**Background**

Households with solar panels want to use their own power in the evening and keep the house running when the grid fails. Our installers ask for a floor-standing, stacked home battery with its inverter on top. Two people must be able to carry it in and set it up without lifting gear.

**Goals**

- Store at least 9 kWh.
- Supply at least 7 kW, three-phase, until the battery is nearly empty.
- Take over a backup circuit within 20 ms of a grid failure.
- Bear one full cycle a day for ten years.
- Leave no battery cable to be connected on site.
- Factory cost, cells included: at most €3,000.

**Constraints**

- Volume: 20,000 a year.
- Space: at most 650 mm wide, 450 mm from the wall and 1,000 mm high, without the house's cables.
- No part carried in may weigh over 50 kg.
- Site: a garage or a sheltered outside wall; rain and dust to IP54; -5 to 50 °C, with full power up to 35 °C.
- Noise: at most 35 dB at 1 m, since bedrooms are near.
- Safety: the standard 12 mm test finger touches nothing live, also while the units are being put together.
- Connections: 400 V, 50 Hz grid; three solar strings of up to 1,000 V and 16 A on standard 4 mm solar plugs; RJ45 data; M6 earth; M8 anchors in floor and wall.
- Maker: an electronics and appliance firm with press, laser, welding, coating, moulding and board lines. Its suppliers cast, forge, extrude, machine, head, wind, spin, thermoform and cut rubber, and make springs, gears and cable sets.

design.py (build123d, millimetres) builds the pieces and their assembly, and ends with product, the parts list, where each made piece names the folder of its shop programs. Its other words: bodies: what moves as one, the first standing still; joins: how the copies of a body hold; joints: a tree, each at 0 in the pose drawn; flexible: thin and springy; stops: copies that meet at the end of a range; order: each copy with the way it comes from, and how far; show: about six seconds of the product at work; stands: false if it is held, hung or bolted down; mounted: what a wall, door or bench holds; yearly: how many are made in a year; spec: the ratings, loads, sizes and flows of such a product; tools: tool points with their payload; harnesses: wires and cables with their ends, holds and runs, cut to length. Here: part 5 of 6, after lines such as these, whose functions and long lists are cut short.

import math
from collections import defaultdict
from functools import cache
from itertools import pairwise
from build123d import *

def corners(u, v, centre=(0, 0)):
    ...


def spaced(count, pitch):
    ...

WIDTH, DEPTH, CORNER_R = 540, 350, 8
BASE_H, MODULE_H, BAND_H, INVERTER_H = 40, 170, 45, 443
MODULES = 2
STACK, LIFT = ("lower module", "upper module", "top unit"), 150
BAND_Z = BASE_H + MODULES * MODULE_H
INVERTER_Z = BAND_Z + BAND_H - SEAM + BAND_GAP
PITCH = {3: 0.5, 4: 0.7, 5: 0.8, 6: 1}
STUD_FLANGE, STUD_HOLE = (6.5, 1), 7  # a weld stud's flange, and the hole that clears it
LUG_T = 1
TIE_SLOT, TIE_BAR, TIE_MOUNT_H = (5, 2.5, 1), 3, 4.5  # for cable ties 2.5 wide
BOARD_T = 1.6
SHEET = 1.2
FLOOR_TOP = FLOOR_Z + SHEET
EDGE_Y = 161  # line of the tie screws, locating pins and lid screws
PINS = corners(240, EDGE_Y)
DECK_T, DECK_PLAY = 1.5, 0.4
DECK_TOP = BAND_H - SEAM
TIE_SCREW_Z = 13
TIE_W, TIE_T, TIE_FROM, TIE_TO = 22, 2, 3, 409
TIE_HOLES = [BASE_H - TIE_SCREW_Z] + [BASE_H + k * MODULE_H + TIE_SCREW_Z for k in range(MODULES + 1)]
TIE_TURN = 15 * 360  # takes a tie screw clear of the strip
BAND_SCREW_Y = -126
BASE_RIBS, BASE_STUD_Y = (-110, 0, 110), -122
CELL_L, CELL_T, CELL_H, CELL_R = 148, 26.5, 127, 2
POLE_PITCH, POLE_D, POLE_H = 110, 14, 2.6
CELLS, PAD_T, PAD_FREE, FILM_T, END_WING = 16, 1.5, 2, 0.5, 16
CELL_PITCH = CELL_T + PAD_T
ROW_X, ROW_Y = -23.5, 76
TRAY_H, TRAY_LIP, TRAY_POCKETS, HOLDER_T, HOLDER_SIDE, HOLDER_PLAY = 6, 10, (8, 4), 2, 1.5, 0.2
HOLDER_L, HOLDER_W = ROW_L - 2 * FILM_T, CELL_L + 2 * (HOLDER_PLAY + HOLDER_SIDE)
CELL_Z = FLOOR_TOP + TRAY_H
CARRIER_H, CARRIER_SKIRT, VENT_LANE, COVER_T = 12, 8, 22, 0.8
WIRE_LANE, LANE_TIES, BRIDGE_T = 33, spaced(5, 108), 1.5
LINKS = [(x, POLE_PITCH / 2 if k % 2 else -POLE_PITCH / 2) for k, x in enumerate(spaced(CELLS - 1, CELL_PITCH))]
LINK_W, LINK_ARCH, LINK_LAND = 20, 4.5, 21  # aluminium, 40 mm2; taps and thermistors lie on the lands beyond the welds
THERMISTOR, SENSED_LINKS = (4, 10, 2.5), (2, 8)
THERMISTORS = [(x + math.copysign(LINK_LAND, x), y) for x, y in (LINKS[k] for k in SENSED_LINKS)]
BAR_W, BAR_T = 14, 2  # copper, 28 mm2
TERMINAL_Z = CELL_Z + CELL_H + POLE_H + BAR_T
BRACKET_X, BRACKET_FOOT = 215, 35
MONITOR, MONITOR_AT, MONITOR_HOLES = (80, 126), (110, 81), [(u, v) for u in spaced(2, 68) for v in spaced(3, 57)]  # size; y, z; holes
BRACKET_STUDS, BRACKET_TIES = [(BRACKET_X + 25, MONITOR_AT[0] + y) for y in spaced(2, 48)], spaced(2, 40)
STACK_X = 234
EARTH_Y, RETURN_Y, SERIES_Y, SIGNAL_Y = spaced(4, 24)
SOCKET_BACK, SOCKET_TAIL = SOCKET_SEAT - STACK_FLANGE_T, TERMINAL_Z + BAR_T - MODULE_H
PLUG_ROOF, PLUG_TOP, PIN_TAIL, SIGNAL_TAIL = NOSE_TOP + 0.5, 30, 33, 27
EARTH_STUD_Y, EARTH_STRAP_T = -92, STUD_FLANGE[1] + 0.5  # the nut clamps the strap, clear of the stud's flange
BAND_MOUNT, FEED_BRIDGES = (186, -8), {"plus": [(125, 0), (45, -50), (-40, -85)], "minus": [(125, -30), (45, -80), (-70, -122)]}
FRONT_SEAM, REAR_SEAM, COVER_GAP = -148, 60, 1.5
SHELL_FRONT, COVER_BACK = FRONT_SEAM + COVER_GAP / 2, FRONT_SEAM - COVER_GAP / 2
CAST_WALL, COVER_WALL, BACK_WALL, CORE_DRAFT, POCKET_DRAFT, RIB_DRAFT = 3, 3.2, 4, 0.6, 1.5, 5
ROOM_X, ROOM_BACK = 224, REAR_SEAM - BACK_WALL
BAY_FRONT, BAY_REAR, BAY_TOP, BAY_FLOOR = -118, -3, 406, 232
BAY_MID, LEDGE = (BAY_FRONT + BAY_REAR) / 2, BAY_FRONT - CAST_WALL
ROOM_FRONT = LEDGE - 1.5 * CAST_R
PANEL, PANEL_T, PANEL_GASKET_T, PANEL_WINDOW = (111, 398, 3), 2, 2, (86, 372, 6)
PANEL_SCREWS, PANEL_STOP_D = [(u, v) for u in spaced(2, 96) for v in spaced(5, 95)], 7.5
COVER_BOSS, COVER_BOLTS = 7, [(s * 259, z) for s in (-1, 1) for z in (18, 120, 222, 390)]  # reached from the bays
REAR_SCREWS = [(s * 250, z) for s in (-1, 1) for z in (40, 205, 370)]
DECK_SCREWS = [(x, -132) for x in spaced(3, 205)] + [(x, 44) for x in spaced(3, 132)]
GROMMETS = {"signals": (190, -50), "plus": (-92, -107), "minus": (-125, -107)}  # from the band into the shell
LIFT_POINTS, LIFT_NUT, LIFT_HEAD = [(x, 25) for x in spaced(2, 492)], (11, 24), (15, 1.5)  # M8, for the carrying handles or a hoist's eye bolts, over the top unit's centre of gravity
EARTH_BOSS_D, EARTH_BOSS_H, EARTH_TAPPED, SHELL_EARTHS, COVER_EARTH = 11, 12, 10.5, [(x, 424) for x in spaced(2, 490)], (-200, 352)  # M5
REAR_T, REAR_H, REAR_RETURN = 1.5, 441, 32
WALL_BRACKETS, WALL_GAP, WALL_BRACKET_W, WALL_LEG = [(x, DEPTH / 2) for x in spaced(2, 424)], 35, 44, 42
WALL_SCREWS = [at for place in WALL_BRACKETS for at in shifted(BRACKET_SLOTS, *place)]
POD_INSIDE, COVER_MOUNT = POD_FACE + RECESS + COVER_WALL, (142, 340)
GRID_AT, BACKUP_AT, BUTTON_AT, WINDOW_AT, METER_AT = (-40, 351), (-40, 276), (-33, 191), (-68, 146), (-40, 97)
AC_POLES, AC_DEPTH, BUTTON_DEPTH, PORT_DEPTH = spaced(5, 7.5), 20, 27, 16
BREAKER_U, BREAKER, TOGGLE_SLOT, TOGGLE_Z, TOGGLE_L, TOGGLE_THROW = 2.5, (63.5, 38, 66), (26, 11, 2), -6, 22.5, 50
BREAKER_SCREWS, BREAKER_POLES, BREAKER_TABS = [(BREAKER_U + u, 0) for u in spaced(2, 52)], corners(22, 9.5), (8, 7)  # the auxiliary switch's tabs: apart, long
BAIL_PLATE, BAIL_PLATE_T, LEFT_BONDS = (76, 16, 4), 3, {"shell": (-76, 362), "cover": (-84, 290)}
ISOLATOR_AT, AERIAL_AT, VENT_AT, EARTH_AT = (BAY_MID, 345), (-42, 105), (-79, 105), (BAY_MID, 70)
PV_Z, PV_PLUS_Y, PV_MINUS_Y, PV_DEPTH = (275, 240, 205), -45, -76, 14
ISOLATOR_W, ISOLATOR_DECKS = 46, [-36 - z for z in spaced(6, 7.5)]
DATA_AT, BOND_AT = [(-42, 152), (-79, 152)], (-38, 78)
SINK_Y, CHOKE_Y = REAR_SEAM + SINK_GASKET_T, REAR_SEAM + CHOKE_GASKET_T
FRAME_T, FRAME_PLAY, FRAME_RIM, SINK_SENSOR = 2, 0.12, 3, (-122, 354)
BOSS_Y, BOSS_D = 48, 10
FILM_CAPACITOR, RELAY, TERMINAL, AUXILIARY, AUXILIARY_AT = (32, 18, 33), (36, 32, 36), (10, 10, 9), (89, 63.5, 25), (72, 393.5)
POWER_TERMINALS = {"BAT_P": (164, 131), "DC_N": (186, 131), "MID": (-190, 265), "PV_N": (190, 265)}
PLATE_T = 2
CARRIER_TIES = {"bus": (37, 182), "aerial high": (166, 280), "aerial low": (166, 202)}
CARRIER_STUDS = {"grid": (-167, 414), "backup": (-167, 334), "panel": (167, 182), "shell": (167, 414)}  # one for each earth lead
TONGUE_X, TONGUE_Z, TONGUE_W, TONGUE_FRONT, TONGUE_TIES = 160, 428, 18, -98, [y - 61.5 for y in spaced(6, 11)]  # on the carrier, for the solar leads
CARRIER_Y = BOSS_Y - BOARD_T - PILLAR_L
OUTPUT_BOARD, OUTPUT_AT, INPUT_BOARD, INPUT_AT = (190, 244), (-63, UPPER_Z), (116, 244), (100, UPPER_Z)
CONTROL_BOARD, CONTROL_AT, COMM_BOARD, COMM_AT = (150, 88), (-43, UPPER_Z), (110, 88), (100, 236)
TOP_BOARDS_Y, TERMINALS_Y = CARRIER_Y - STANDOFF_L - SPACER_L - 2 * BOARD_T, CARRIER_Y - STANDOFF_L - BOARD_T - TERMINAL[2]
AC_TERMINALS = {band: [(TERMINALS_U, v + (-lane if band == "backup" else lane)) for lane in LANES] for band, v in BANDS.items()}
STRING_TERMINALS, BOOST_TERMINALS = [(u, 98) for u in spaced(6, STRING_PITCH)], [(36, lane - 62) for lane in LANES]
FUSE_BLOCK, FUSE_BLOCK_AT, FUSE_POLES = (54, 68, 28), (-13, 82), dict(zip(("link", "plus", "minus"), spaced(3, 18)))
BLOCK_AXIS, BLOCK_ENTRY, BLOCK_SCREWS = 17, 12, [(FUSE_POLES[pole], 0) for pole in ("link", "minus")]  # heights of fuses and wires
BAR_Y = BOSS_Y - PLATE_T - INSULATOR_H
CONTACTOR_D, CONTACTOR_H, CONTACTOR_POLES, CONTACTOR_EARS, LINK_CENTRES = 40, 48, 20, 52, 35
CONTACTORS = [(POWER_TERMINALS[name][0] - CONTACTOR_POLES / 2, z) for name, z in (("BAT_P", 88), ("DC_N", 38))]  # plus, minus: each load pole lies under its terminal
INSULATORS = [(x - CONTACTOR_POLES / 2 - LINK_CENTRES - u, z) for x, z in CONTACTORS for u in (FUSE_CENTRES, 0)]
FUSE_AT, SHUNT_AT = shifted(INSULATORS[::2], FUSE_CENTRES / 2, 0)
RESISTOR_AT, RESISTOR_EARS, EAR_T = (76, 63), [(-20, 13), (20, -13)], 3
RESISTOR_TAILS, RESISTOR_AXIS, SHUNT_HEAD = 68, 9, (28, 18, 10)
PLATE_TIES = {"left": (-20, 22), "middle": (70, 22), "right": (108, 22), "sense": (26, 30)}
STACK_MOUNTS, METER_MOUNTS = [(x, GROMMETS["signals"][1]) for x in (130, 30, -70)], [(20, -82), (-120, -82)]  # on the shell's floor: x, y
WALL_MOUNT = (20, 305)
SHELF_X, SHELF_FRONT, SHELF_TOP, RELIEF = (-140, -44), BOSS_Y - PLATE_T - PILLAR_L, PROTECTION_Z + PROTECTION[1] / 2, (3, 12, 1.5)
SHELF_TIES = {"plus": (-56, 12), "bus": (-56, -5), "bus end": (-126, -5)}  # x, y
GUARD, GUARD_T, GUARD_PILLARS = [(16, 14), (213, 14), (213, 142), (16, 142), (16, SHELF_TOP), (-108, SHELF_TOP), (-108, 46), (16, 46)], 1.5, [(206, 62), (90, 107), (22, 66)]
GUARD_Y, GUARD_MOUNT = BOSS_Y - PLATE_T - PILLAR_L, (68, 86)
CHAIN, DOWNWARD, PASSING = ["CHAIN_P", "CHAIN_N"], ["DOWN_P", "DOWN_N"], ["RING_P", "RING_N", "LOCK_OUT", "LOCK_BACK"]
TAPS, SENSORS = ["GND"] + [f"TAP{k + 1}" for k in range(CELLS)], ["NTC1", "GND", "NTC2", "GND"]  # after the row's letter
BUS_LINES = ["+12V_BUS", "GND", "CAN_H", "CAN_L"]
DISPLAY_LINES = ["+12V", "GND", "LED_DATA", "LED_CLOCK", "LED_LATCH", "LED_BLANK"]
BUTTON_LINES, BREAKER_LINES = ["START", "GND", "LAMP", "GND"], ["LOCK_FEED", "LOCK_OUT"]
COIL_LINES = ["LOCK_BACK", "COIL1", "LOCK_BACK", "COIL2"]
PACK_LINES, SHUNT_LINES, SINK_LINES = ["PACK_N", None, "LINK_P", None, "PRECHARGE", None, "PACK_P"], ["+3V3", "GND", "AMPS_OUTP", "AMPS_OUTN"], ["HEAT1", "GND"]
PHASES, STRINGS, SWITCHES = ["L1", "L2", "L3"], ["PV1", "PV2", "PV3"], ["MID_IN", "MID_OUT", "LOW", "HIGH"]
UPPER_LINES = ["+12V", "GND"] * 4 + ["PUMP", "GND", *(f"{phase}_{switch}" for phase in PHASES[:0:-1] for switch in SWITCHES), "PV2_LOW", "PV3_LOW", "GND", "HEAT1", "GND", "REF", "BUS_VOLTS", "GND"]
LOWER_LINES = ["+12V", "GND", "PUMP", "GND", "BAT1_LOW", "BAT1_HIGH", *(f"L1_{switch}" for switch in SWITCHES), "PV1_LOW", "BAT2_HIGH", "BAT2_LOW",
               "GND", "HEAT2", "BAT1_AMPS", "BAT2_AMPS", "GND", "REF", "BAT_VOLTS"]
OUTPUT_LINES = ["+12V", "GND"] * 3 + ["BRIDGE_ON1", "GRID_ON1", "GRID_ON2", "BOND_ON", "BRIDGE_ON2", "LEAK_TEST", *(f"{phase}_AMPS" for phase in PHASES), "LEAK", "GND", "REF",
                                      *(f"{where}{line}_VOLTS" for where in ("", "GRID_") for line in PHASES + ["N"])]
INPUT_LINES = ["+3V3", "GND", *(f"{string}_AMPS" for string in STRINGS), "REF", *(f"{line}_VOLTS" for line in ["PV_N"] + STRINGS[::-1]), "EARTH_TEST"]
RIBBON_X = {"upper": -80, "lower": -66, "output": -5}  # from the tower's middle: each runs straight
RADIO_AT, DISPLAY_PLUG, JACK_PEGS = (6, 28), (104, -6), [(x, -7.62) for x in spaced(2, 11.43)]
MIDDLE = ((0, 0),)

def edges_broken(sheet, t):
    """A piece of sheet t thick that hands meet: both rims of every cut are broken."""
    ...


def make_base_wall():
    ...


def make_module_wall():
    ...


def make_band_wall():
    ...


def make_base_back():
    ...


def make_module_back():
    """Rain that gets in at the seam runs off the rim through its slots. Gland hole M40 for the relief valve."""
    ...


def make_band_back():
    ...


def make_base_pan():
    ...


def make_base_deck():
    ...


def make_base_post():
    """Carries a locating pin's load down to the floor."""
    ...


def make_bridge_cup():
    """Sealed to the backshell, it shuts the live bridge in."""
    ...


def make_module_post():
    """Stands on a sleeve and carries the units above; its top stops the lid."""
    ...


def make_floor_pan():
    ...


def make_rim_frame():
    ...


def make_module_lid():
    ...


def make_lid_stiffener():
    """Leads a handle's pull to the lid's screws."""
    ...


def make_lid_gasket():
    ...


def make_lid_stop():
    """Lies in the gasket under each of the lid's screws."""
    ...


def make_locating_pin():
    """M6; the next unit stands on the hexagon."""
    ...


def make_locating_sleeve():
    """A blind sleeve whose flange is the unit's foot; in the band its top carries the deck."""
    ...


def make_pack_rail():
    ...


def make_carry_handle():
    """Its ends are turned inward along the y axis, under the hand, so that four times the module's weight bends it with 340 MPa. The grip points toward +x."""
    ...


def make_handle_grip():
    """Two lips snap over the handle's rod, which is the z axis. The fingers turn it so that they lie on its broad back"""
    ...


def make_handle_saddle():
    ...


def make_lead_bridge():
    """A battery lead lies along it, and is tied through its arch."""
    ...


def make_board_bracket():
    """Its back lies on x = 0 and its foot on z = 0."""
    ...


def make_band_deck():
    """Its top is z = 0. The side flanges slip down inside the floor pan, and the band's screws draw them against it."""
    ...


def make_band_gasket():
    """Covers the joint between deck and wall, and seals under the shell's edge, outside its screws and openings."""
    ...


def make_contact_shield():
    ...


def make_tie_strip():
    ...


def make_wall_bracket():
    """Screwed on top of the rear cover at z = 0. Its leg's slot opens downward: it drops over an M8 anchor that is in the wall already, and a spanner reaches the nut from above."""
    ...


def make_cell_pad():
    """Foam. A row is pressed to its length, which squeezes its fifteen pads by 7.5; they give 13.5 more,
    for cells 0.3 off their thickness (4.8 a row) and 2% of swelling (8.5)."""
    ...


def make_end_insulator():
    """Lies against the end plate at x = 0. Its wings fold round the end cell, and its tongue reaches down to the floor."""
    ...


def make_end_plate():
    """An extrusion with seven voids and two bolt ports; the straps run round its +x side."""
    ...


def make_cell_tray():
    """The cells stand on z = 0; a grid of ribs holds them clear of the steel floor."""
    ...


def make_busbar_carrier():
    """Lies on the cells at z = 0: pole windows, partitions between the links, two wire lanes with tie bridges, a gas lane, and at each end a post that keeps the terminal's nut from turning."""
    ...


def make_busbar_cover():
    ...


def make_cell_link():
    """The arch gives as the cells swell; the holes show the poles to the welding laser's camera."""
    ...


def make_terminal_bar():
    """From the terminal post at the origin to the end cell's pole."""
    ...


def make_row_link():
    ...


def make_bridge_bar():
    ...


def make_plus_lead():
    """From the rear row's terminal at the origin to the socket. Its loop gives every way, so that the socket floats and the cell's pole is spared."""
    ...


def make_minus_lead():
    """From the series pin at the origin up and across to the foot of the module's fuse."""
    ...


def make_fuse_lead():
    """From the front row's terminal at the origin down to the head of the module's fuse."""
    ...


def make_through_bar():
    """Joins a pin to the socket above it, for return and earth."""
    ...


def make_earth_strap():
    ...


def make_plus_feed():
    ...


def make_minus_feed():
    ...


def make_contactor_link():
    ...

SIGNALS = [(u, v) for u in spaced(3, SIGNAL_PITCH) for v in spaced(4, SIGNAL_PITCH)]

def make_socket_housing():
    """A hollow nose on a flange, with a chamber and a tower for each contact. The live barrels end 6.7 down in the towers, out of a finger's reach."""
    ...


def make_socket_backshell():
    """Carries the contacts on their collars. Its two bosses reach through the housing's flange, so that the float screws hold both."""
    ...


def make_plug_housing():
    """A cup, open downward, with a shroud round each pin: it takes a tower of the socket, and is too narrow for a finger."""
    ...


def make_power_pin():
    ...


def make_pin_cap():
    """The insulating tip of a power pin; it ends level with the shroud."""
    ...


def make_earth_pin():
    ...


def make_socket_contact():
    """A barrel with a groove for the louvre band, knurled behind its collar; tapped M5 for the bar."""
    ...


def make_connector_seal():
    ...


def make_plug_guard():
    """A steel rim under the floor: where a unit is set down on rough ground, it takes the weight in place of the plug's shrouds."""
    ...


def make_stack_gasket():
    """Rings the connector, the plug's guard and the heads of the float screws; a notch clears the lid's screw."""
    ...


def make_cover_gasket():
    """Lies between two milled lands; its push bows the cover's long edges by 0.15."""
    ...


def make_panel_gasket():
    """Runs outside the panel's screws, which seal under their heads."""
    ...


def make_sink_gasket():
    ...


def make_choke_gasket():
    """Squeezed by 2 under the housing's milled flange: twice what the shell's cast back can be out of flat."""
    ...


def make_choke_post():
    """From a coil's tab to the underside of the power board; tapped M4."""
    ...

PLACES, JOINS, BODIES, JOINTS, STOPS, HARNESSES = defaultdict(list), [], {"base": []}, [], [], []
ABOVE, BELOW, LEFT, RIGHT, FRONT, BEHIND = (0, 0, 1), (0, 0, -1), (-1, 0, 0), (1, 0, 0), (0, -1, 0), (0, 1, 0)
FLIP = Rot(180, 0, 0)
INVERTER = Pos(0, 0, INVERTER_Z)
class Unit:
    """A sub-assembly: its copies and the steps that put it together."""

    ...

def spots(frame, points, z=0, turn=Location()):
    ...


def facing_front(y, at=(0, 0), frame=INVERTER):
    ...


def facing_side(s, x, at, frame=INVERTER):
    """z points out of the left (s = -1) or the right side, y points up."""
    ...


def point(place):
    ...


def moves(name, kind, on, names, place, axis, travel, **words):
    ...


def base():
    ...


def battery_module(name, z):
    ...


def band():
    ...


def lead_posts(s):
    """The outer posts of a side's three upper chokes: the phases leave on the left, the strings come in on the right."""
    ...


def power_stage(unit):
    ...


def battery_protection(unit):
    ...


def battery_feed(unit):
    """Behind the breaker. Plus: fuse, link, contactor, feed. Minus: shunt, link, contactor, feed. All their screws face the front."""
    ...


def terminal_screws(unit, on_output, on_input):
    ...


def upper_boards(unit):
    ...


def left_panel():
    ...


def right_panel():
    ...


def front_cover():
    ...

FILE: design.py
def top_unit():
    unit = Unit("top unit")
    shell = unit.put("Middle shell", INVERTER)
    unit.put("Lifting nut", spots(INVERTER, LIFT_POINTS, INVERTER_H), ABOVE, joined=(shell, "crimp"))  # set from outside, its neck swells in the hole and folds under the roof
    unit.put("Blanking plug", spots(INVERTER, LIFT_POINTS, INVERTER_H + LIFT_HEAD[1]), ABOVE)
    unit.put("Tie mount", [INVERTER * Pos(*on_floor(at)) * Rot(CORE_DRAFT, 0, 0) for at in STACK_MOUNTS + METER_MOUNTS], path=[(0, 0, 20), (0, -150, 0)], joined=(shell, "glue"))
    for s in (-1, 1):
        unit.put("Tie mount", INVERTER * Pos(*on_wall(s, WALL_MOUNT)) * Rot(0, 0, s * CORE_DRAFT) * Rot(0, -90 * s, 0), path=[(-20 * s, 0, 0), (0, -200, 0)], joined=(shell, "glue"))
    power_stage(unit)
    battery_protection(unit)
    battery_feed(unit)
    upper_boards(unit)
    for s, panel in ((-1, left_panel()), (1, right_panel())):
        unit.take(panel, (s, 0, 0), 110)
        unit.put("Sealing screw M4x8", spots(facing_side(s, BAY_FLOOR, (BAY_MID, BAY_TOP / 2)), PANEL_SCREWS), (s, 0, 0), 60)
    terminal_screws(unit, AC_TERMINALS["backup"] + AC_TERMINALS["grid"], STRING_TERMINALS)
    unit.put("Earth nut", spots(facing_front(CARRIER_Y - PLATE_T - LUG_T), CARRIER_STUDS.values()), FRONT, 150)
    unit.put("Terminal screw", spots(facing_front(LEDGE - EARTH_BOSS_H - LUG_T), SHELL_EARTHS), FRONT)

    group, frame = Unit("band deck"), Pos(0, 0, BAND_Z)
    deck = group.put("Band deck", frame * Pos(0, 0, DECK_TOP))
    for s in (-1, 1):
        nuts = [facing_side(s, WIDTH / 2 - 2 * SHEET - DECK_PLAY - DECK_T, (y, TIE_SCREW_Z), frame) * FLIP for y in (EDGE_Y, BAND_SCREW_Y)]
        group.put("Blind nut", nuts, (-s, 0, 0), 10, (deck, "press"))
    group.put("Contact shield", frame * Pos(STACK_X + 3, 0, DECK_TOP - DECK_T - COVER_T), BELOW, 50, (deck, "glue"))
    group.put("Band gasket", frame * Pos(0, 0, DECK_TOP), ABOVE, joined=(deck, "glue"))
    for at in GROMMETS.values():
        group.put("Grommet", spots(frame, [at], DECK_TOP), ABOVE, joined=(deck, "snap"))
    unit.take(group, BELOW)
    unit.put("Screw M5x8", spots(frame, DECK_SCREWS, DECK_TOP - DECK_T, FLIP), BELOW, 60)
    tub = band()
    unit.take(tub, BELOW, 150)
    unit.sleeves = tub.sleeves
    for s in (-1, 1):
        unit.put("Screw M4x8", facing_side(s, WIDTH / 2, (BAND_SCREW_Y, TIE_SCREW_Z), frame), (s, 0, 0))
    unit.put("Earth nut", facing_side(1, BAY_FLOOR - PANEL_T - 2 * LUG_T, BOND_AT) * FLIP, path=[(-30, 0, 0), (0, -150, 0)])
    face = facing_front(GUARD_Y)
    guard = unit.put("Bar guard", face, FRONT, 150)
    unit.put("Screw M4x8", spots(face, GUARD_PILLARS, GUARD_T), FRONT, 150)
    unit.put("Tie mount", spots(face, [GUARD_MOUNT], GUARD_T, Rot(0, 0, 90)), FRONT, 150, (guard, "glue"))

    unit.put("Earth nut", [facing_side(-1, BAY_FLOOR - PANEL_T - LUG_T, at) * FLIP for at in LEFT_BONDS.values()], path=[(30, 0, 0), (0, -150, 0)])
    unit.put("Cover gasket", INVERTER * Pos(0, SHELL_FRONT, 0), FRONT, joined=(shell, "glue"))
    unit.take(front_cover(), FRONT)
    for s in (-1, 1):
        unit.put("Cover bolt", spots(facing_front(BAY_FRONT), [p for p in COVER_BOLTS if s * p[0] > 0], 0, FLIP), path=[(0, 45, 0), (s * 30, 0, 0)])
    group = Unit("rear cover")
    rear = group.put("Rear cover", INVERTER)
    group.put("Clinch nut M5", spots(INVERTER, WALL_SCREWS, REAR_H - REAR_T, FLIP), BELOW, joined=(rear, "press"))
    unit.take(group, BEHIND, 130)
    unit.put("Screw M4x8", spots(facing_front(REAR_SEAM + REAR_T), REAR_SCREWS, 0, FLIP), BEHIND, 130)
    unit.put("Wall bracket", spots(INVERTER, WALL_BRACKETS, REAR_H), ABOVE)
    unit.put("Screw M5x8", spots(INVERTER, WALL_SCREWS, REAR_H + TIE_T), ABOVE)
    return unit


def untied(name):
    return {f"{name} {which} tie screw": TIE_TURN for which in ("left", "right")}


def freed(name):
    """A unit lifts, with all that stands on it, once their tie screws are out."""
    return {joint: turn for above in STACK[STACK.index(name):] for joint, turn in untied(above).items()}


def lifted(name):
    return {**freed(name), name: LIFT}


def tower():
    whole = below = base()
    units = [battery_module(name, BASE_H + k * MODULE_H) for k, name in enumerate(STACK[:MODULES])] + [top_unit()]
    for k, unit in enumerate(units):
        whole.take(unit, ABOVE, 60)
        own = [name for name in unit.names if not any(name in names for names in BODIES.values())]
        moves(unit.name, "slide", below.name, own, Pos(*PINS[0], BASE_H + k * MODULE_H), ABOVE, [0, LIFT], after=freed(unit.name), comes_out=True, lifts_off=True)
        STOPS.append({"joint": unit.name, "at": 0, "between": [unit.sleeves[0], below.pins[0]]})
        below = unit
    for s, which in ((-1, "left"), (1, "right")):
        whole.put("Tie strip", facing_side(s, WIDTH / 2, (EDGE_Y, (TIE_FROM + TIE_TO) / 2), Location()), (s, 0, 0))
        seats = [facing_side(s, WIDTH / 2 + TIE_T, (EDGE_Y, z), Location()) for z in TIE_HOLES]
        screws = whole.put("Tie screw", seats, (s, 0, 0))
        for name, screw, seat in zip(STACK, screws[1:], seats[1:]):
            moves(f"{name} {which} tie screw", "screw", name, [screw], seat, (s, 0, 0), [0, TIE_TURN], pitch=PITCH[4], comes_out=True)
    return whole.steps


# ---------------------------------------------------------------- Wiring
BUNDLE, BATTERY_LEAD = 2.5, 4  # from what it is tied to, to the middle of a thin bundle and of a 16 mm2 lead
MOUNTED = TIE_MOUNT_H + BUNDLE
STACK_COLOURS, BUS_COLOURS = ["blue", "white", "brown", "grey", "orange", "yellow"], ["red", "black", "yellow", "green"]
AC_WIRES, EARTH_WIRE = [f"6 mm2 {colour}" for colour in ("brown", "black", "grey", "blue")], "6 mm2 green-yellow"
PV_WIRES = [f"4 mm2 silicone {colour}" for colour in ("black", "red")]
STACK_PINS = [SIGNALS[k] for k in (0, 4, 3, 7, 8, 11)]  # each line faces the one on which it comes back


class Harness:
    """Its places are given in frame, which is shifted but not turned."""

    def __init__(self, name, after, frame=INVERTER):
        self.frame, self.ends, self.holds, self.runs, self.wires, self.cables = frame, {}, {}, [], [], []
        HARNESSES.append({"name": name, "after": after, "ends": self.ends, "holds": self.holds, "runs": self.runs, "wires": self.wires, "cables": self.cables})

    def at(self, place):
        return point(self.frame * Pos(*place))

    def plug(self, name, board, ref, **words):
        self.ends[name] = {"board": board, "ref": ref, **words}

    def end(self, name, copy, by, at, out, **words):
        self.ends[name] = {"on": copy, "by": by, "at": self.at(at), "out": out, **words}

    def insert(self, name, copy, z, out, pins=range(len(STACK_PINS))):
        """Solder cups of the stack connector's signal insert."""
        cups = {k + 1: (STACK_X + STACK_PINS[k][0], SIGNAL_Y + STACK_PINS[k][1], z) for k in pins}
        self.end(name, copy, "solder", [sum(v) / len(v) for v in zip(*cups.values())], out, pins={str(k): self.at(cup) for k, cup in cups.items()})

    def tie(self, name, copy, at, along, **words):
        self.holds[name] = {"tie": copy, "at": self.at(at), "along": along, **words}

    def fork(self, name, at, along):
        self.holds[name] = {"at": self.at(at), "along": along}

    def run(self, *way, **words):
        self.runs.append({"via": [self.at(stop) if isinstance(stop, tuple) else stop for stop in way], **words})

    def pin_to_pin(self, a, b, nets, size, colours, amps):
        self.wires += [[net, f"{a}.{k}", f"{b}.{k}", f"{size} {colour}", amps] for k, (net, colour) in enumerate(zip(nets, colours), 1)]


def last(piece):
    return f"{piece}-{len(PLACES[piece])}"


def on_floor(at, above=0):
    """A point over the shell's floor, which rises with the core's draft."""
    return *at, CAST_WALL + 0.5 + (at[1] - ROOM_FRONT) * math.tan(math.radians(CORE_DRAFT)) + above


def on_wall(s, at, off=0):
    return s * (ROOM_X - (at[0] - ROOM_FRONT) * math.tan(math.radians(CORE_DRAFT)) - off), *at


def behind_breaker(at, off=0):
    return PANEL_T + BREAKER[2] + off - BAY_FLOOR, WINDOW_AT[0] - BREAKER_U - at[0], WINDOW_AT[1] + at[1]


def on_carrier(name, off=BUNDLE):
    x, z = CARRIER_TIES[name]
    return x, CARRIER_Y - PLATE_T - off, z


def on_shelf(name, off):
    """A tie through the protection plate's shelf."""
    return "Protection plate-1", (*SHELF_TIES[name], SHELF_TOP + off), LEFT


def on_mount(at, along, piece="Tie mount"):
    return nearest(piece, at), at, along


def tap_harness(frame, row, s):
    """A wire welded to each bar of a row, and its thermistors' leads, along both lanes to the monitoring board. s = 1: the front row."""
    letter, ref, edge = ("A", "J1", BRACKET_TIES[0]) if s > 0 else ("B", "J2", BRACKET_TIES[1])
    loom, lane_z = Harness(row.name + " taps", last("Terminal screw"), frame), CELL_Z + CELL_H + HOLDER_T + BRIDGE_T + BUNDLE
    loom.plug("board", last("Monitoring board"), ref, keyed="by the length of their leads")
    loom.tie("edge", last("Board bracket"), (BRACKET_X + SHEET / 2, MONITOR_AT[0] + edge, MONITOR_AT[1] + MONITOR[1] / 2 + 4), BEHIND)
    if s > 0:
        loom.fork("fork", (BRACKET_X, -32, 151), BEHIND)
        loom.run("board", 135, (254, 116, 80), (248, 106, 135), (230, 104, 152), "edge", cover="tape")
        loom.run("edge", 124, "fork", cover="sleeve")
        loom.run("fork", 31, "inner 0")
        loom.run("fork", 92, "outer 0")
    else:
        loom.run("board", 105, (257, 122, 134), (258, 144, 138), (232, 152, 146), "edge", cover="sleeve")
        loom.run("edge", 39, "outer 0", cover="tape")
        loom.run("edge", 102, "inner 0", cover="tape")
    for lane, y in (("inner", WIRE_LANE), ("outer", -WIRE_LANE)):
        for k, x in enumerate(LANE_TIES[:0:-1]):
            loom.tie(f"{lane} {k}", row.carrier, (ROW_X + x, s * (y - ROW_Y), lane_z), LEFT)
            if k:
                loom.run(f"{lane} {k - 1}", LANE_TIES[1] - LANE_TIES[0] + 1, f"{lane} {k}")

    def branch(name, copy, by, at, lift):
        """From a place on the row to the nearest tie on the board's side of it."""
        x, inward = s * at[0], math.copysign(1, -at[1])
        loom.end(name, copy, by, (ROW_X + x, s * (at[1] + inward * THERMISTOR[1] / 2 - ROW_Y), TERMINAL_Z + lift), (0, s * inward, 0))
        tie = f"{'outer' if inward > 0 else 'inner'} {sum(u > x + 5 for u in LANE_TIES[:-1])}"
        loom.run(tie, round(math.dist(loom.holds[tie]["at"], loom.ends[name]["at"])) + 5, name)

    ends = [(x, POLE_PITCH / 2) for x in spaced(2, HOLDER_L - 1.5 * CELL_PITCH)]
    lands = [(x - math.copysign(LINK_LAND, x), y) for x, y in LINKS]
    for k, (bar, at) in enumerate(zip(row.bars[::-1], [ends[1], *lands[::-1], ends[0]])):
        branch(f"tap {k}", bar, "weld", at, 0.6)
        loom.wires.append([f"{letter}_{TAPS[k]}", f"board.{k + 1}", f"tap {k}.1", "AWG24 PTFE " + {0: "black", CELLS: "red"}.get(k, "white"), 0.1])
    for k, (thermistor, at) in enumerate(zip(row.thermistors, THERMISTORS)):
        branch(f"sensor {k}", thermistor, "lead", at, THERMISTOR[2] / 2)
    loom.wires += [[f"{letter}_{net}", f"board.{len(TAPS) + 2 + k}", f"sensor {k // 2}.{k % 2 + 1}", "AWG26 PTFE blue", 0.001] for k, net in enumerate(SENSORS)]


def module_wiring(name, frame, rows):
    """The stack's leads are soldered to their inserts on the bench; only their plugs go on inside the case."""
    for s, row in rows.items():
        tap_harness(frame, row, s)
    for insert, z, out, ref, nets, way in (("socket", MODULE_H + SOCKET_BACK, BELOW, "J3", CHAIN, [(238, 40, 135), (250, 66, 120)]),
                                           ("plug", SIGNAL_TAIL, ABOVE, "J4", DOWNWARD, [(238, 40, 45), (250, 66, 58)])):
        lead = Harness(f"{name} {insert} lead", last("Signal " + insert), frame)
        lead.insert("stack", last("Signal " + insert), z, out)
        lead.plug("board", last("Monitoring board"), ref, keyed="by the length of their leads", after=last("Terminal screw"), fitted_in_place=insert == "socket")
        lead.run("stack", 80, *way, "board", cover="twisted")
        lead.pin_to_pin("stack", "board", nets + PASSING, "AWG24 PTFE", STACK_COLOURS, 0.6)


def base_wiring():
    """The base turns the monitors' ring and the interlock back, and is earthed through the stack."""
    loops = Harness("base loops", "Signal socket-1", Location())
    for name, pins in (("down", (0, 1, 4)), ("up", (2, 3, 5))):
        loops.insert(name, "Signal socket-1", BASE_H + SOCKET_BACK, BELOW, pins)
    loops.run("down", 24, "up")
    loops.wires += [[net, f"down.{a}", f"up.{b}", f"AWG24 PTFE {STACK_COLOURS[a - 1]}", 0.6] for net, a, b in zip(PASSING, (1, 2, 5), (3, 4, 6))]
    earth = Harness("base earth", "Weld stud-1", Location())
    earth.end("pan", "Weld stud-1", "ring M5", (STACK_X, BASE_STUD_Y, SHEET + STUD_FLANGE[1]), LEFT, row=ABOVE)
    earth.end("stack", "Socket contact-1", "ring M5", (STACK_X, EARTH_Y, BASE_H + SOCKET_TAIL), LEFT, row=BELOW)
    earth.run("pan", 130, (190, -80, 12), "stack")
    earth.pin_to_pin("pan", "stack", ["PE"], "6 mm2", ["green-yellow"], 0)


def band_wiring():
    """Both leads are made fast in the open band, and go up through the grommet as it is lifted on."""
    (x, y), floor = GROMMETS["signals"], BAND_Z + FLOOR_TOP - INVERTER_Z
    lead = Harness("stack lead", last("Signal plug"))
    lead.insert("stack", last("Signal plug"), BAND_Z + SIGNAL_TAIL - INVERTER_Z, ABOVE)
    lead.plug("board", "Battery controller board-1", "J3", after="@band")
    lead.tie("band", *on_mount((*BAND_MOUNT, floor + MOUNTED), FRONT), after="@band plug")
    for k, at in enumerate(STACK_MOUNTS, 1):
        lead.tie(f"floor {k}", *on_mount(on_floor(at, MOUNTED), LEFT), after="@band")
    lead.run("stack", 100, (222, 38, -10), (192, 30, -33), "band", 145, (x - 4, y, -20), (x - 4, y, 6), (165, y, 20), "floor 1", 102, "floor 2", 102, "floor 3", 90, "board", cover="twisted")
    lead.pin_to_pin("stack", "board", CHAIN + PASSING, "AWG24 PTFE", STACK_COLOURS, 0.6)
    earth = Harness("stack earth", "@band plug")
    earth.end("band", last("Weld stud"), "ring M5", (STACK_X, EARTH_STUD_Y, floor + EARTH_STRAP_T), LEFT, row=ABOVE)
    earth.end("panel", last("Earth stud"), "ring M6", (BAY_FLOOR - PANEL_T, *BOND_AT), BELOW, row=LEFT, after="@band")
    earth.run("band", 149, (200, -75, -38), (x + 3, y, -15), (x + 3, y, 8), "panel")
    earth.pin_to_pin("band", "panel", ["PE"], "6 mm2", ["green-yellow"], 0)


def fuse_clamp(pole, s):
    """A cage clamp of the fuse block: s = 1 is the upper one, on the bars' side."""
    x, z = FUSE_BLOCK_AT
    return "Fuse block-1", "ferrule", (x + FUSE_POLES[pole], BOSS_Y - PLATE_T - BLOCK_ENTRY, z + s * FUSE_BLOCK[1] / 2), (0, 0, s)


def protection_wiring():
    board, face = "Battery controller board-1", BOSS_Y - PLATE_T
    ties = {name: ("Protection plate-1", (x, face - BUNDLE - 0.5, z), RIGHT) for name, (x, z) in PLATE_TIES.items()}
    loom, rim = Harness("coils and shunt", "Shunt-1"), CONTACTOR_D / 2 * math.sqrt(0.5)
    loom.plug("coils", board, "J4")
    loom.plug("amps", board, "J2")
    loom.end("shunt", "Shunt-1", "lead", (SHUNT_AT[0], BAR_Y - SHUNT_HEAD[2] / 2, SHUNT_AT[1] - SHUNT_HEAD[1] / 2), BELOW)
    for k, (name, (x, z), up) in enumerate(zip(("plus", "minus"), CONTACTORS, (-1, 1))):
        loom.end(name, f"Contactor-{k + 1}", "lead", (x - rim, face - 8, z + up * rim), (-1, 0, up))
        loom.wires += [[COIL_LINES[2 * k + n], f"coils.{2 * k + n + 1}", f"{name}.{n + 1}", f"AWG22 {colour}", 0.25] for n, colour in enumerate(("red", "black"))]
    loom.pin_to_pin("amps", "shunt", SHUNT_LINES, "AWG26 PTFE", ["red", "black", "white", "blue"], 0.04)
    for name in ("left", "middle", "right"):
        loom.tie(name, *ties[name])
    loom.run("coils", 70, (-52, 14, 24), "left")
    loom.run("amps", 55, (-46, 22, 32), "left", cover="twisted")
    loom.run("left", 91, "middle", cover="sleeve")
    loom.run("middle", 34, "shunt", cover="twisted")
    loom.run("middle", 39, "right", cover="sleeve")
    loom.run("right", 70, (116, 42, 40), (120, 42, 58), "plus", cover="sleeve")
    loom.run("right", 85, (116, 42, 40), (128, 42, 56), "minus", cover="sleeve")

    # Each thin wire at the battery's voltage lies behind a 2 A fuse. The resistor comes ahead of the relay, and the link is measured on the bus itself
    sense = Harness("pack sense", board)
    sense.plug("board", board, "J1")
    sense.tie("tie", *ties["sense"])
    sense.fork("fork", (-38, 14, 36), (1, 0, -1))
    for pole in FUSE_POLES:
        sense.end(pole, *fuse_clamp(pole, -1))
    for name, u in zip(("near", "far"), spaced(2, RESISTOR_TAILS - 4)):
        sense.end(name, "Precharge resistor-1", "solder", (RESISTOR_AT[0] + u, face - RESISTOR_AXIS - 1.25, RESISTOR_AT[1]), FRONT)
    sense.run("board", 60, (-52, 2, 58), "fork", cover="sleeve")
    for length, stop in ((49, "link"), (56, "minus"), (75, "tie")):
        sense.run("fork", length, stop)
    sense.run("plus", 49, "tie")
    sense.run("tie", 59, (35, 36, 50), (40, 22, 58), "near", cover="sleeve")
    sense.run("tie", 125, (35, 36, 50), (50, 18, 60), (90, 18, 63), "far", cover="sleeve")
    for pin, end, colour in ((1, "minus", "black"), (3, "link", "violet"), (5, "far", "orange"), (7, "near", "red")):
        sense.wires.append([PACK_LINES[pin - 1], f"board.{pin}", f"{end}.1", f"AWG20 600 V {colour}", 0.1])
    sense.wires.append(["PACK_P", "plus.1", "near.1", "AWG20 600 V red", 0.1])

    button = Harness("start button", "@left panel")
    tabs = {str(k): button.at((BUTTON_DEPTH - BAY_FLOOR, *at)) for k, at in enumerate(corners(4, 4, BUTTON_AT), 1)}
    button.plug("board", board, "J5")
    button.end("button", "Start button body-1", "solder", (BUTTON_DEPTH - BAY_FLOOR, *BUTTON_AT), RIGHT, pins=tabs)
    button.end("breaker", "Breaker case-1", "solder", behind_breaker((0, 0), BREAKER_TABS[1]), RIGHT, row=BEHIND, pitch=BREAKER_TABS[0])
    button.fork("fork", (-189, 0, 100), (0, -1, 1))
    button.run("board", 34, "fork", 110, (-192, -16, 170), "button", cover="sleeve")
    button.run("fork", 130, (-160, -55, 108), (-140, -69, 128), "breaker", cover="sleeve")
    button.pin_to_pin("board", "button", BUTTON_LINES, "AWG26", ["white", "black", "red", "black"], 0.02)
    # The breaker's auxiliary switch lies in the coils' supply: with the breaker open, nothing closes, so the bus is always precharged
    button.wires += [[net, f"board.{len(BUTTON_LINES) + k}", f"breaker.{k}", "AWG26 orange", 0.6] for k, net in enumerate(BREAKER_LINES, 1)]


def data_wiring():
    board = "Communication board-1"
    bus = Harness("battery bus", board)
    bus.plug("manager", board, "J2", keyed="either fits: both are on one bus")
    bus.plug("battery", "Battery controller board-1", "J6")
    bus.tie("carrier", "Board carrier-1", on_carrier("bus"), BELOW)
    for name in ("bus", "bus end"):
        bus.tie(name, *on_shelf(name, BUNDLE))
    bus.run("manager", 135, (38, -92, 238), (37, -40, 215), "carrier", 125, (20, -14, 156), (-15, -8, 128), "bus", 71, "bus end", 70, "battery", cover="twisted")
    bus.pin_to_pin("manager", "battery", BUS_LINES, "AWG22", BUS_COLOURS, 0.7)
    display = Harness("display lead", "Display board-1")
    display.plug("manager", board, "J3", after="@front cover")
    display.tie("cover", *on_mount((COVER_MOUNT[0], POD_INSIDE + MOUNTED, COVER_MOUNT[1]), RIGHT))
    display.plug("display", "Display board-1", "J1")
    display.run("display", 60, "cover", 185, (185, -145, 315), "manager", cover="sleeve")  # the loop lets the cover be held off for unplugging
    display.pin_to_pin("manager", "display", DISPLAY_LINES, "AWG26", ["red", "black", "white", "yellow", "green", "blue"], 0.2)
    for k, (name, ref, s, at) in enumerate((("meter", "J4", -1, METER_AT), ("Modbus", "J5", 1, DATA_AT[0]), ("CAN", "J6", 1, DATA_AT[1])), 1):
        patch = Harness(name + " lead", "@right panel")
        patch.plug("manager", board, ref, keyed="by the colour of their boots")
        patch.end("port", f"Data port-{k}", "RJ45", (s * (BAY_FLOOR - PORT_DEPTH), *at), (-s, 0, 0), row=BEHIND)
        patch.cables.append({"kind": "Cat6 slim patch cable", "d": 3.8, "from": "manager", "to": "port", "amps": 0.05})
        if s < 0:
            mount, *place = on_mount((GUARD_MOUNT[0], GUARD_Y - GUARD_T - MOUNTED, GUARD_MOUNT[1]), BELOW)
            patch.tie("guard", mount, *place, after=mount)
            for n, spot in enumerate(METER_MOUNTS, 1):
                patch.tie(f"floor {n}", *on_mount(on_floor(spot, MOUNTED), LEFT))
        patch.run("manager", *{"J4": (105, "guard", 130, "floor 1", 142, "floor 2", 140), "J5": (125,), "J6": (90,)}[ref], "port")
    aerial = Harness("aerial lead", "@right panel")
    aerial.end("radio", board, "U.FL", (COMM_AT[0] + RADIO_AT[0] + 6, TOP_BOARDS_Y - 3.2, COMM_AT[1] + RADIO_AT[1] + 6), FRONT, exit=RIGHT)
    aerial.end("aerial", "Aerial-1", "lead", (BAY_FLOOR - 10, *AERIAL_AT), LEFT)
    for name in ("high", "low"):
        aerial.tie(name, "Board carrier-1", on_carrier("aerial " + name), BELOW)
    aerial.run("radio", 140, (140, -84, 268), (163, -66, 292), (165, -30, 298), "high", 79, "low", 140, (180, -22, 186), (192, -40, 125), "aerial")
    aerial.cables.append({"kind": "coax", "d": 1.13, "from": "radio", "to": "aerial", "amps": 0.05})


def nearest(piece, at):
    return f"{piece}-{1 + min(range(len(PLACES[piece])), key=lambda k: math.dist(point(PLACES[piece][k]), point(INVERTER * Pos(*at))))}"


def lug(piece, at, out, d=5, axis=FRONT):
    """A ring terminal on that copy of the piece which is nearest."""
    return nearest(piece, at), f"ring M{d}", at, out, axis


def board_lug(at, centre, out):
    return lug("Board terminal", (at[0] + centre[0], TERMINALS_Y, at[1] + centre[1]), out)


def power_lug(name, out):
    x, z = POWER_TERMINALS[name]
    return lug("Board terminal", (x, BOSS_Y - BOARD_T - TERMINAL[2], z), out)


def earth_lug(name, out):
    x, z = CARRIER_STUDS[name]
    return lug("Earth stud", (x, CARRIER_Y - PLATE_T, z), out, 6)


def heavy_lead(name, after, wire, amps, start, way, finish, net=None, finished=None, **ties):
    """One wire between two ends, held by those ties that its way names. finished: a later step, at which its second end goes on."""
    lead = Harness(name, after)
    for hold in (stop for stop in way if stop in ties):
        lead.tie(hold, *ties[hold])
    for which, (*end, row) in (("a", start), ("b", finish)):
        lead.end(which, *end, row=row)
    if finished:
        lead.ends["b"]["after"] = finished
    lead.run("a", *way, "b")
    lead.wires.append(["PE" if wire == EARTH_WIRE else net or name, "a.1", "b.1", wire, amps])


def battery_wiring():
    """The breaker comes first, so that all else in the top unit is dead while it is open; plus takes its upper half."""
    load_minus, load_plus, line_minus, line_plus = (("Breaker case-1", "ferrule", behind_breaker(at), RIGHT, ABOVE) for at in BREAKER_POLES)
    red, black, floor = "16 mm2 silicone red", "16 mm2 silicone black", BAND_Z - INVERTER_Z
    for pole, wire, pin_y, across, up, line in (("plus", red, SERIES_Y, 97, 280, line_plus), ("minus", black, RETURN_Y, 130, 240, line_minus)):
        ties = {name: on_mount((*at, floor + FLOOR_TOP + TIE_MOUNT_H + BATTERY_LEAD), LEFT, "Lead bridge") for name, at in zip(("right", "middle", "left"), FEED_BRIDGES[pole])}
        way = [108, "right", 101, "middle", across, "left", up, (*GROMMETS[pole], -8), (*GROMMETS[pole], 20), (*GROMMETS[pole], 100)]
        heavy_lead(f"stack {pole}", "@band plug", wire, 50, lug("Power pin", (STACK_X, pin_y, floor + PIN_TAIL), LEFT, axis=ABOVE), way, line, finished="@band", **ties)
    plus, minus = ((x, BAR_Y - BAR_T, z) for x, z in INSULATORS[::2])
    heavy_lead("breaker plus", "@left panel", red, 50, lug("Fuse", plus, ABOVE), [108, (5, 14, 128), "tie", 135], load_plus, tie=on_shelf("plus", BATTERY_LEAD))
    heavy_lead("breaker minus", "@left panel", black, 50, lug("Shunt", minus, LEFT), [270, (4, -14, 34), (-50, -36, 70), (-115, -45, 130)], load_minus, net="minus bar")
    # Short, stout leads from the bars to the fuse block
    (x, z), (u, v) = CONTACTORS[0], POWER_TERMINALS["BAT_P"]
    taps = {"link": ("Plus feed-1", (u, BOSS_Y - BOARD_T - TERMINAL[2] - BAR_T, v), LEFT, [215, (70, 32, 148), (-5, 33, 156)], "red"),
            "plus": ("Contactor link-1", (x - CONTACTOR_POLES / 2, BOSS_Y - PLATE_T - CONTACTOR_H - BAR_T, z), (-1, 0, 2), [195, (105, 12, 130), (20, 33, 147)], "red"),
            "minus": ("Shunt-1", (minus[0], minus[1] - LUG_T, minus[2]), ABOVE, [145, (53, 8, 75), (48, 14, 115), (22, 33, 138)], "black")}
    for pole, (bar, at, out, way, colour) in taps.items():
        heavy_lead(f"{pole} tap", "Minus feed-1", f"6 mm2 silicone {colour}", 0.1, (bar, "ring M5", at, out, FRONT), way, (*fuse_clamp(pole, 1), RIGHT), net=f"{pole} bar")


def choke_wiring():
    """From the power board round the carrier's edges: phases and neutral on the left, strings on the right."""
    sides = ((-1, "@output board", OUTPUT_AT, AC_TERMINALS["bridge"], PHASES, AC_WIRES, 22), (1, "@input board", INPUT_AT, BOOST_TERMINALS, STRINGS, [PV_WIRES[1]] * 3, 16))
    for s, after, centre, terminals, lines, wires, amps in sides:
        ends = [board_lug(at, centre, (s, 0, 0)) for at in terminals]
        ways = ([120 + 5 * s, (s * 176, 24, 216), (s * 186, 0, 212)], [148, (s * 205, 26, 275), (s * 203, 6, 240)], [67, "tie", 138, (s * 213, 2, 262)])
        tie = on_mount(on_wall(s, WALL_MOUNT, MOUNTED), BELOW)
        for line, wire, (x, z), out, way, end in zip(lines, wires, lead_posts(s), ((-4 * s, 0, -3), BELOW, BELOW), ways, ends):
            heavy_lead(f"choke {line}", after, wire, amps, lug("Power board", (x, BOSS_Y - BOARD_T, z), out, 4), [*way, (s * 184, -28, end[2][2])], end, tie=tie)
        name, terminal, wire, amps = ("neutral", "MID", AC_WIRES[3], amps) if s < 0 else ("solar minus", "PV_N", "10 mm2 silicone black", 3 * amps)
        heavy_lead(name, after, wire, amps, power_lug(terminal, ABOVE), [120 + 5 * s, (s * 189, 12, 288), (s * 184, -24, ends[3][2][2] + 8)], ends[3])


def socket_wiring():
    """The backup socket stands on its head, so that the two earth poles are neighbours."""
    for band, (y, z), up, lengths, earth_way, out in (("grid", GRID_AT, 1, (52, 55, 60, 65), [94, (-176, -22, 360)], BELOW), ("backup", BACKUP_AT, -1, (70, 63, 57, 54), [58], (-1, 0, -2))):
        earth, *poles = [(f"{band.title()} socket-1", "ferrule", (AC_DEPTH - BAY_FLOOR, y, z + up * v), RIGHT, ABOVE) for v in AC_POLES]
        for line, wire, pole, at, length in zip(PHASES + ["N"], AC_WIRES, poles, AC_TERMINALS[band], lengths):
            heavy_lead(f"{band} {line}", "@left panel", wire, 22, pole, [length], board_lug(at, OUTPUT_AT, LEFT))
        heavy_lead(f"{band} earth", "@left panel", EARTH_WIRE, 0, earth, earth_way, earth_lug(band, out))
    heavy_lead("panel earth", "@band", EARTH_WIRE, 0, earth_lug("panel", BELOW), [125, (182, -24, 128), (214, -24, 104)],
               (last("Earth stud"), "ring M6", (BAY_FLOOR - PANEL_T - LUG_T, *BOND_AT), (0, 1, 2), LEFT))


def bonding_wiring():
    """From the board carrier to the shell, from the shell to the left panel, and on to the front cover, with a loop that lets it be held off."""
    left, right = (lug("Middle shell", (x, LEDGE - EARTH_BOSS_H, z), (-math.copysign(1, x), 0, 0)) for x, z in SHELL_EARTHS)
    to_shell, to_cover = (lug("Earth stud", (PANEL_T - BAY_FLOOR, *at), out, 6, RIGHT) for at, out in zip(LEFT_BONDS.values(), ((0, -1, 2), BELOW)))
    cover = lug("Front cover", (COVER_EARTH[0], POD_INSIDE + EARTH_BOSS_H, COVER_EARTH[1]), BELOW, axis=BEHIND)
    heavy_lead("shell earth", "@right panel", EARTH_WIRE, 0, earth_lug("shell", RIGHT), [170, (212, -35, 420), (212, -70, 431), (203, -112, 428)], right)
    heavy_lead("left panel earth", "@left panel", EARTH_WIRE, 0, left, [110, (-204, -115, 415)], to_shell)
    heavy_lead("cover earth", "@left panel", EARTH_WIRE, 0, to_cover, [210, (-205, -95, 240), (-195, -150, 270)], cover)


def solar_wiring():
    y, z = ISOLATOR_AT
    inlets, rises, runs = (62, 58, 95, 100, 145, 150), (95, 85, 76, 71, 69, 71), (135, 112, 89, 66, 47, 29)
    for k, (deck, at) in enumerate(zip(ISOLATOR_DECKS, STRING_TERMINALS)):
        (string, plus), x = divmod(k, 2), BAY_FLOOR + deck
        pole, socket_y = ("plus", PV_PLUS_Y) if plus else ("minus", PV_MINUS_Y)
        socket = (f"Solar socket {pole}-{string + 1}", "lead", (BAY_FLOOR - PV_DEPTH, socket_y, PV_Z[string]), LEFT, ABOVE)
        below, above = (("Isolator body-1", "ferrule", (x, y, z + s * ISOLATOR_W / 2), (0, 0, s), RIGHT) for s in (-1, 1))
        tie = "Board carrier-1", (TONGUE_X, TONGUE_TIES[k], TONGUE_Z - BUNDLE), LEFT
        heavy_lead(f"{STRINGS[string]} {pole}", "Isolator body-1", PV_WIRES[plus], 16, socket, [inlets[k], (min(x, 203), socket_y, PV_Z[string] + 16)], below)
        heavy_lead(f"{STRINGS[string]} {pole} switched", "@right panel", PV_WIRES[plus], 16, above, [rises[k], "tie", runs[k]], board_lug(at, INPUT_AT, ABOVE), tie=tie)

def control_wiring():
    board = "Control board-1"
    ribbons = {"upper": ("J1", "Power board-1", "J1", UPPER_LINES, ABOVE, 227, [(33, 430), (-81, 430)]),
               "lower": ("J2", "Power board-1", "J2", LOWER_LINES, BELOW, 236, [(33, 164), (-81, 164)]),
               "output": ("J3", "Output board-1", "J1", OUTPUT_LINES, BELOW, 112, [(-39, 193), (-81, 193)])}
    for name, (ref, other, far_ref, lines, leaves, length, bends) in ribbons.items():
        ribbon = Harness(name + " ribbon", other)
        ribbon.plug("far", other, far_ref, exit=ABOVE)
        ribbon.plug("control", board, ref, exit=leaves, after=board)
        ribbon.run("far", length, *[(RIBBON_X[name], *bend) for bend in bends], "control", dressed=True)
        ribbon.cables.append({"kind": f"ribbon {len(lines)}-way", "from": "far", "to": "control", "amps": 0.75})
    sense = Harness("solar sense", board)
    sense.plug("input", "Input board-1", "J1")
    sense.plug("control", board, "J4")
    sense.run("input", 85, (46, -85, 302), "control")
    sense.pin_to_pin("input", "control", INPUT_LINES, "AWG26", ["red", "black"] + ["white"] * 9, 0.05)
    heat, (x, z) = Harness("sink sensor", last("Thermistor")), SINK_SENSOR
    heat.end("sensor", last("Thermistor"), "lead", (x, SINK_Y - THERMISTOR[2], z + THERMISTOR[1] / 2), (0, -1, 1))
    heat.plug("board", "Power board-1", "J3", after="@power board")
    heat.run("sensor", 135, (x, 52, 380), (x, 51, 428), (x, 36, 433), (x, 20, 426), "board", cover="sleeve")
    heat.pin_to_pin("sensor", "board", SINK_LINES, "AWG26 PTFE", ["blue", "blue"], 0.001)
    bus = Harness("control bus", "Communication board-1")
    bus.plug("control", board, "J5")
    bus.plug("manager", "Communication board-1", "J1", keyed="either fits: both are on one bus")
    bus.run("control", 70, (30, -105, 263), "manager", cover="twisted")
    bus.pin_to_pin("control", "manager", BUS_LINES, "AWG22", BUS_COLOURS, 1.2)


def placed(name, piece):
    return [place * piece for place in PLACES[name]]


def made(folder, material, finish, **words):
    return {"folder": folder, "material": material, "finish": finish, **words}


def bought(name, material, finish, grams, *threads):
    return {"bought": name, "material": material, "finish": finish, "grams": grams, **({"threads": sum(threads, [])} if threads else {})}


def thread(male, d, z0, z1, at=MIDDLE, pitch=None):
    return [{"male": male, "d": d, "pitch": pitch or PITCH.get(d, 1.5), "from": [u, v, z0], "to": [u, v, z1]} for u, v in at]


ORDER = tower()
base_wiring()
band_wiring()
protection_wiring()
data_wiring()
battery_wiring()
choke_wiring()
socket_wiring()
bonding_wiring()
solar_wiring()
control_wiring()

if __name__ == "__main__":
    assembly = Compound(children=[
        *placed("Base wall", edges_broken(make_base_wall(), SHEET)),  # Base wall
        *placed("Base back", edges_broken(make_base_back(), SHEET)),  # Base back
        *placed("Base pan", make_base_pan()),  # Base pan
        *placed("Base deck", make_base_deck()),  # Base deck
        *placed("Module wall", edges_broken(make_module_wall(), SHEET)),  # Module wall
        *placed("Module back", edges_broken(make_module_back(), SHEET)),  # Module back
        *placed("Floor pan", make_floor_pan()),  # Floor pan
        *placed("Rim frame", make_rim_frame()),  # Rim frame
        *placed("Module lid", make_module_lid()),  # Module lid
        *placed("Handle saddle", make_handle_saddle()),  # Handle saddle
        *placed("Lead bridge", make_lead_bridge()),  # Lead bridge
        *placed("Band wall", edges_broken(make_band_wall(), SHEET)),  # Band wall
        *placed("Band back", edges_broken(make_band_back(), SHEET)),  # Band back
        *placed("Tie strip", edges_broken(make_tie_strip(), TIE_T)),  # Tie strip
        *placed("Wall bracket", make_wall_bracket()),  # Wall bracket
        *placed("Base post", make_base_post()),  # Base post
        *placed("Module post", make_module_post()),  # Module post
        *placed("Lid stiffener", make_lid_stiffener()),  # Lid stiffener
        *placed("Lid stop", make_lid_stop()),  # Lid stop
        *placed("Bridge cup", make_bridge_cup()),  # Bridge cup
        *placed("Locating pin", make_locating_pin()),  # Locating pin
        *placed("Locating sleeve", make_locating_sleeve()),  # Locating sleeve
        *placed("Pack rail", make_pack_rail()),  # Pack rail
        *placed("Carry handle", make_carry_handle()),  # Carry handle
        *placed("Handle grip", make_handle_grip()),  # Handle grip
        *placed("Plug guard", make_plug_guard()),  # Plug guard
        *placed("Board bracket", make_board_bracket()),  # Board bracket
        *placed("Band deck", make_band_deck()),  # Band deck
        *placed("Lid gasket", make_lid_gasket()),  # Lid gasket
        *placed("Connector seal", make_connector_seal()),  # Connector seal
        *placed("Cover gasket", make_cover_gasket()),  # Cover gasket
        *placed("Panel gasket", make_panel_gasket()),  # Panel gasket
        *placed("Sink gasket", make_sink_gasket()),  # Sink gasket
        *placed("Choke gasket", make_choke_gasket()),  # Choke gasket
        *placed("Stack gasket", make_stack_gasket()),  # Stack gasket
        *placed("Band gasket", make_band_gasket()),  # Band gasket
        *placed("Contact shield", make_contact_shield()),  # Contact shield
        *placed("Cell pad", make_cell_pad()),  # Cell pad
        *placed("End insulator", make_end_insulator()),  # End insulator
        *placed("Busbar cover", make_busbar_cover()),  # Busbar cover
        *placed("End plate", make_end_plate()),  # End plate
        *placed("Cell tray", make_cell_tray()),  # Cell tray
        *placed("Busbar carrier", make_busbar_carrier()),  # Busbar carrier
        *placed("Cell link", make_cell_link()),  # Cell link
        *placed("Terminal bar", make_terminal_bar()),  # Terminal bar
        *placed("Row link", make_row_link()),  # Row link
        *placed("Bridge bar", make_bridge_bar()),  # Bridge bar
        *placed("Plus lead", make_plus_lead()),  # Plus lead
        *placed("Minus lead", make_minus_lead()),  # Minus lead
        *placed("Fuse lead", make_fuse_lead()),  # Fuse lead
        *placed("Through bar", make_through_bar()),  # Through bar
        *placed("Earth strap", make_earth_strap()),  # Earth strap
        *placed("Plus feed", make_plus_feed()),  # Plus feed
        *placed("Minus feed", make_minus_feed()),  # Minus feed
        *placed("Contactor link", make_contactor_link()),  # Contactor link
        *placed("Choke post", make_choke_post()),  # Choke post
        *placed("Socket housing", make_socket_housing()),  # Socket housing
        *placed("Socket backshell", make_socket_backshell()),  # Socket backshell
        *placed("Plug housing", make_plug_housing()),  # Plug housing
        *placed("Power pin", make_power_pin()),  # Power pin
        *placed("Pin cap", make_pin_cap()),  # Pin cap
        *placed("Earth pin", make_earth_pin()),  # Earth pin
        *placed("Socket contact", make_socket_contact()),  # Socket contact
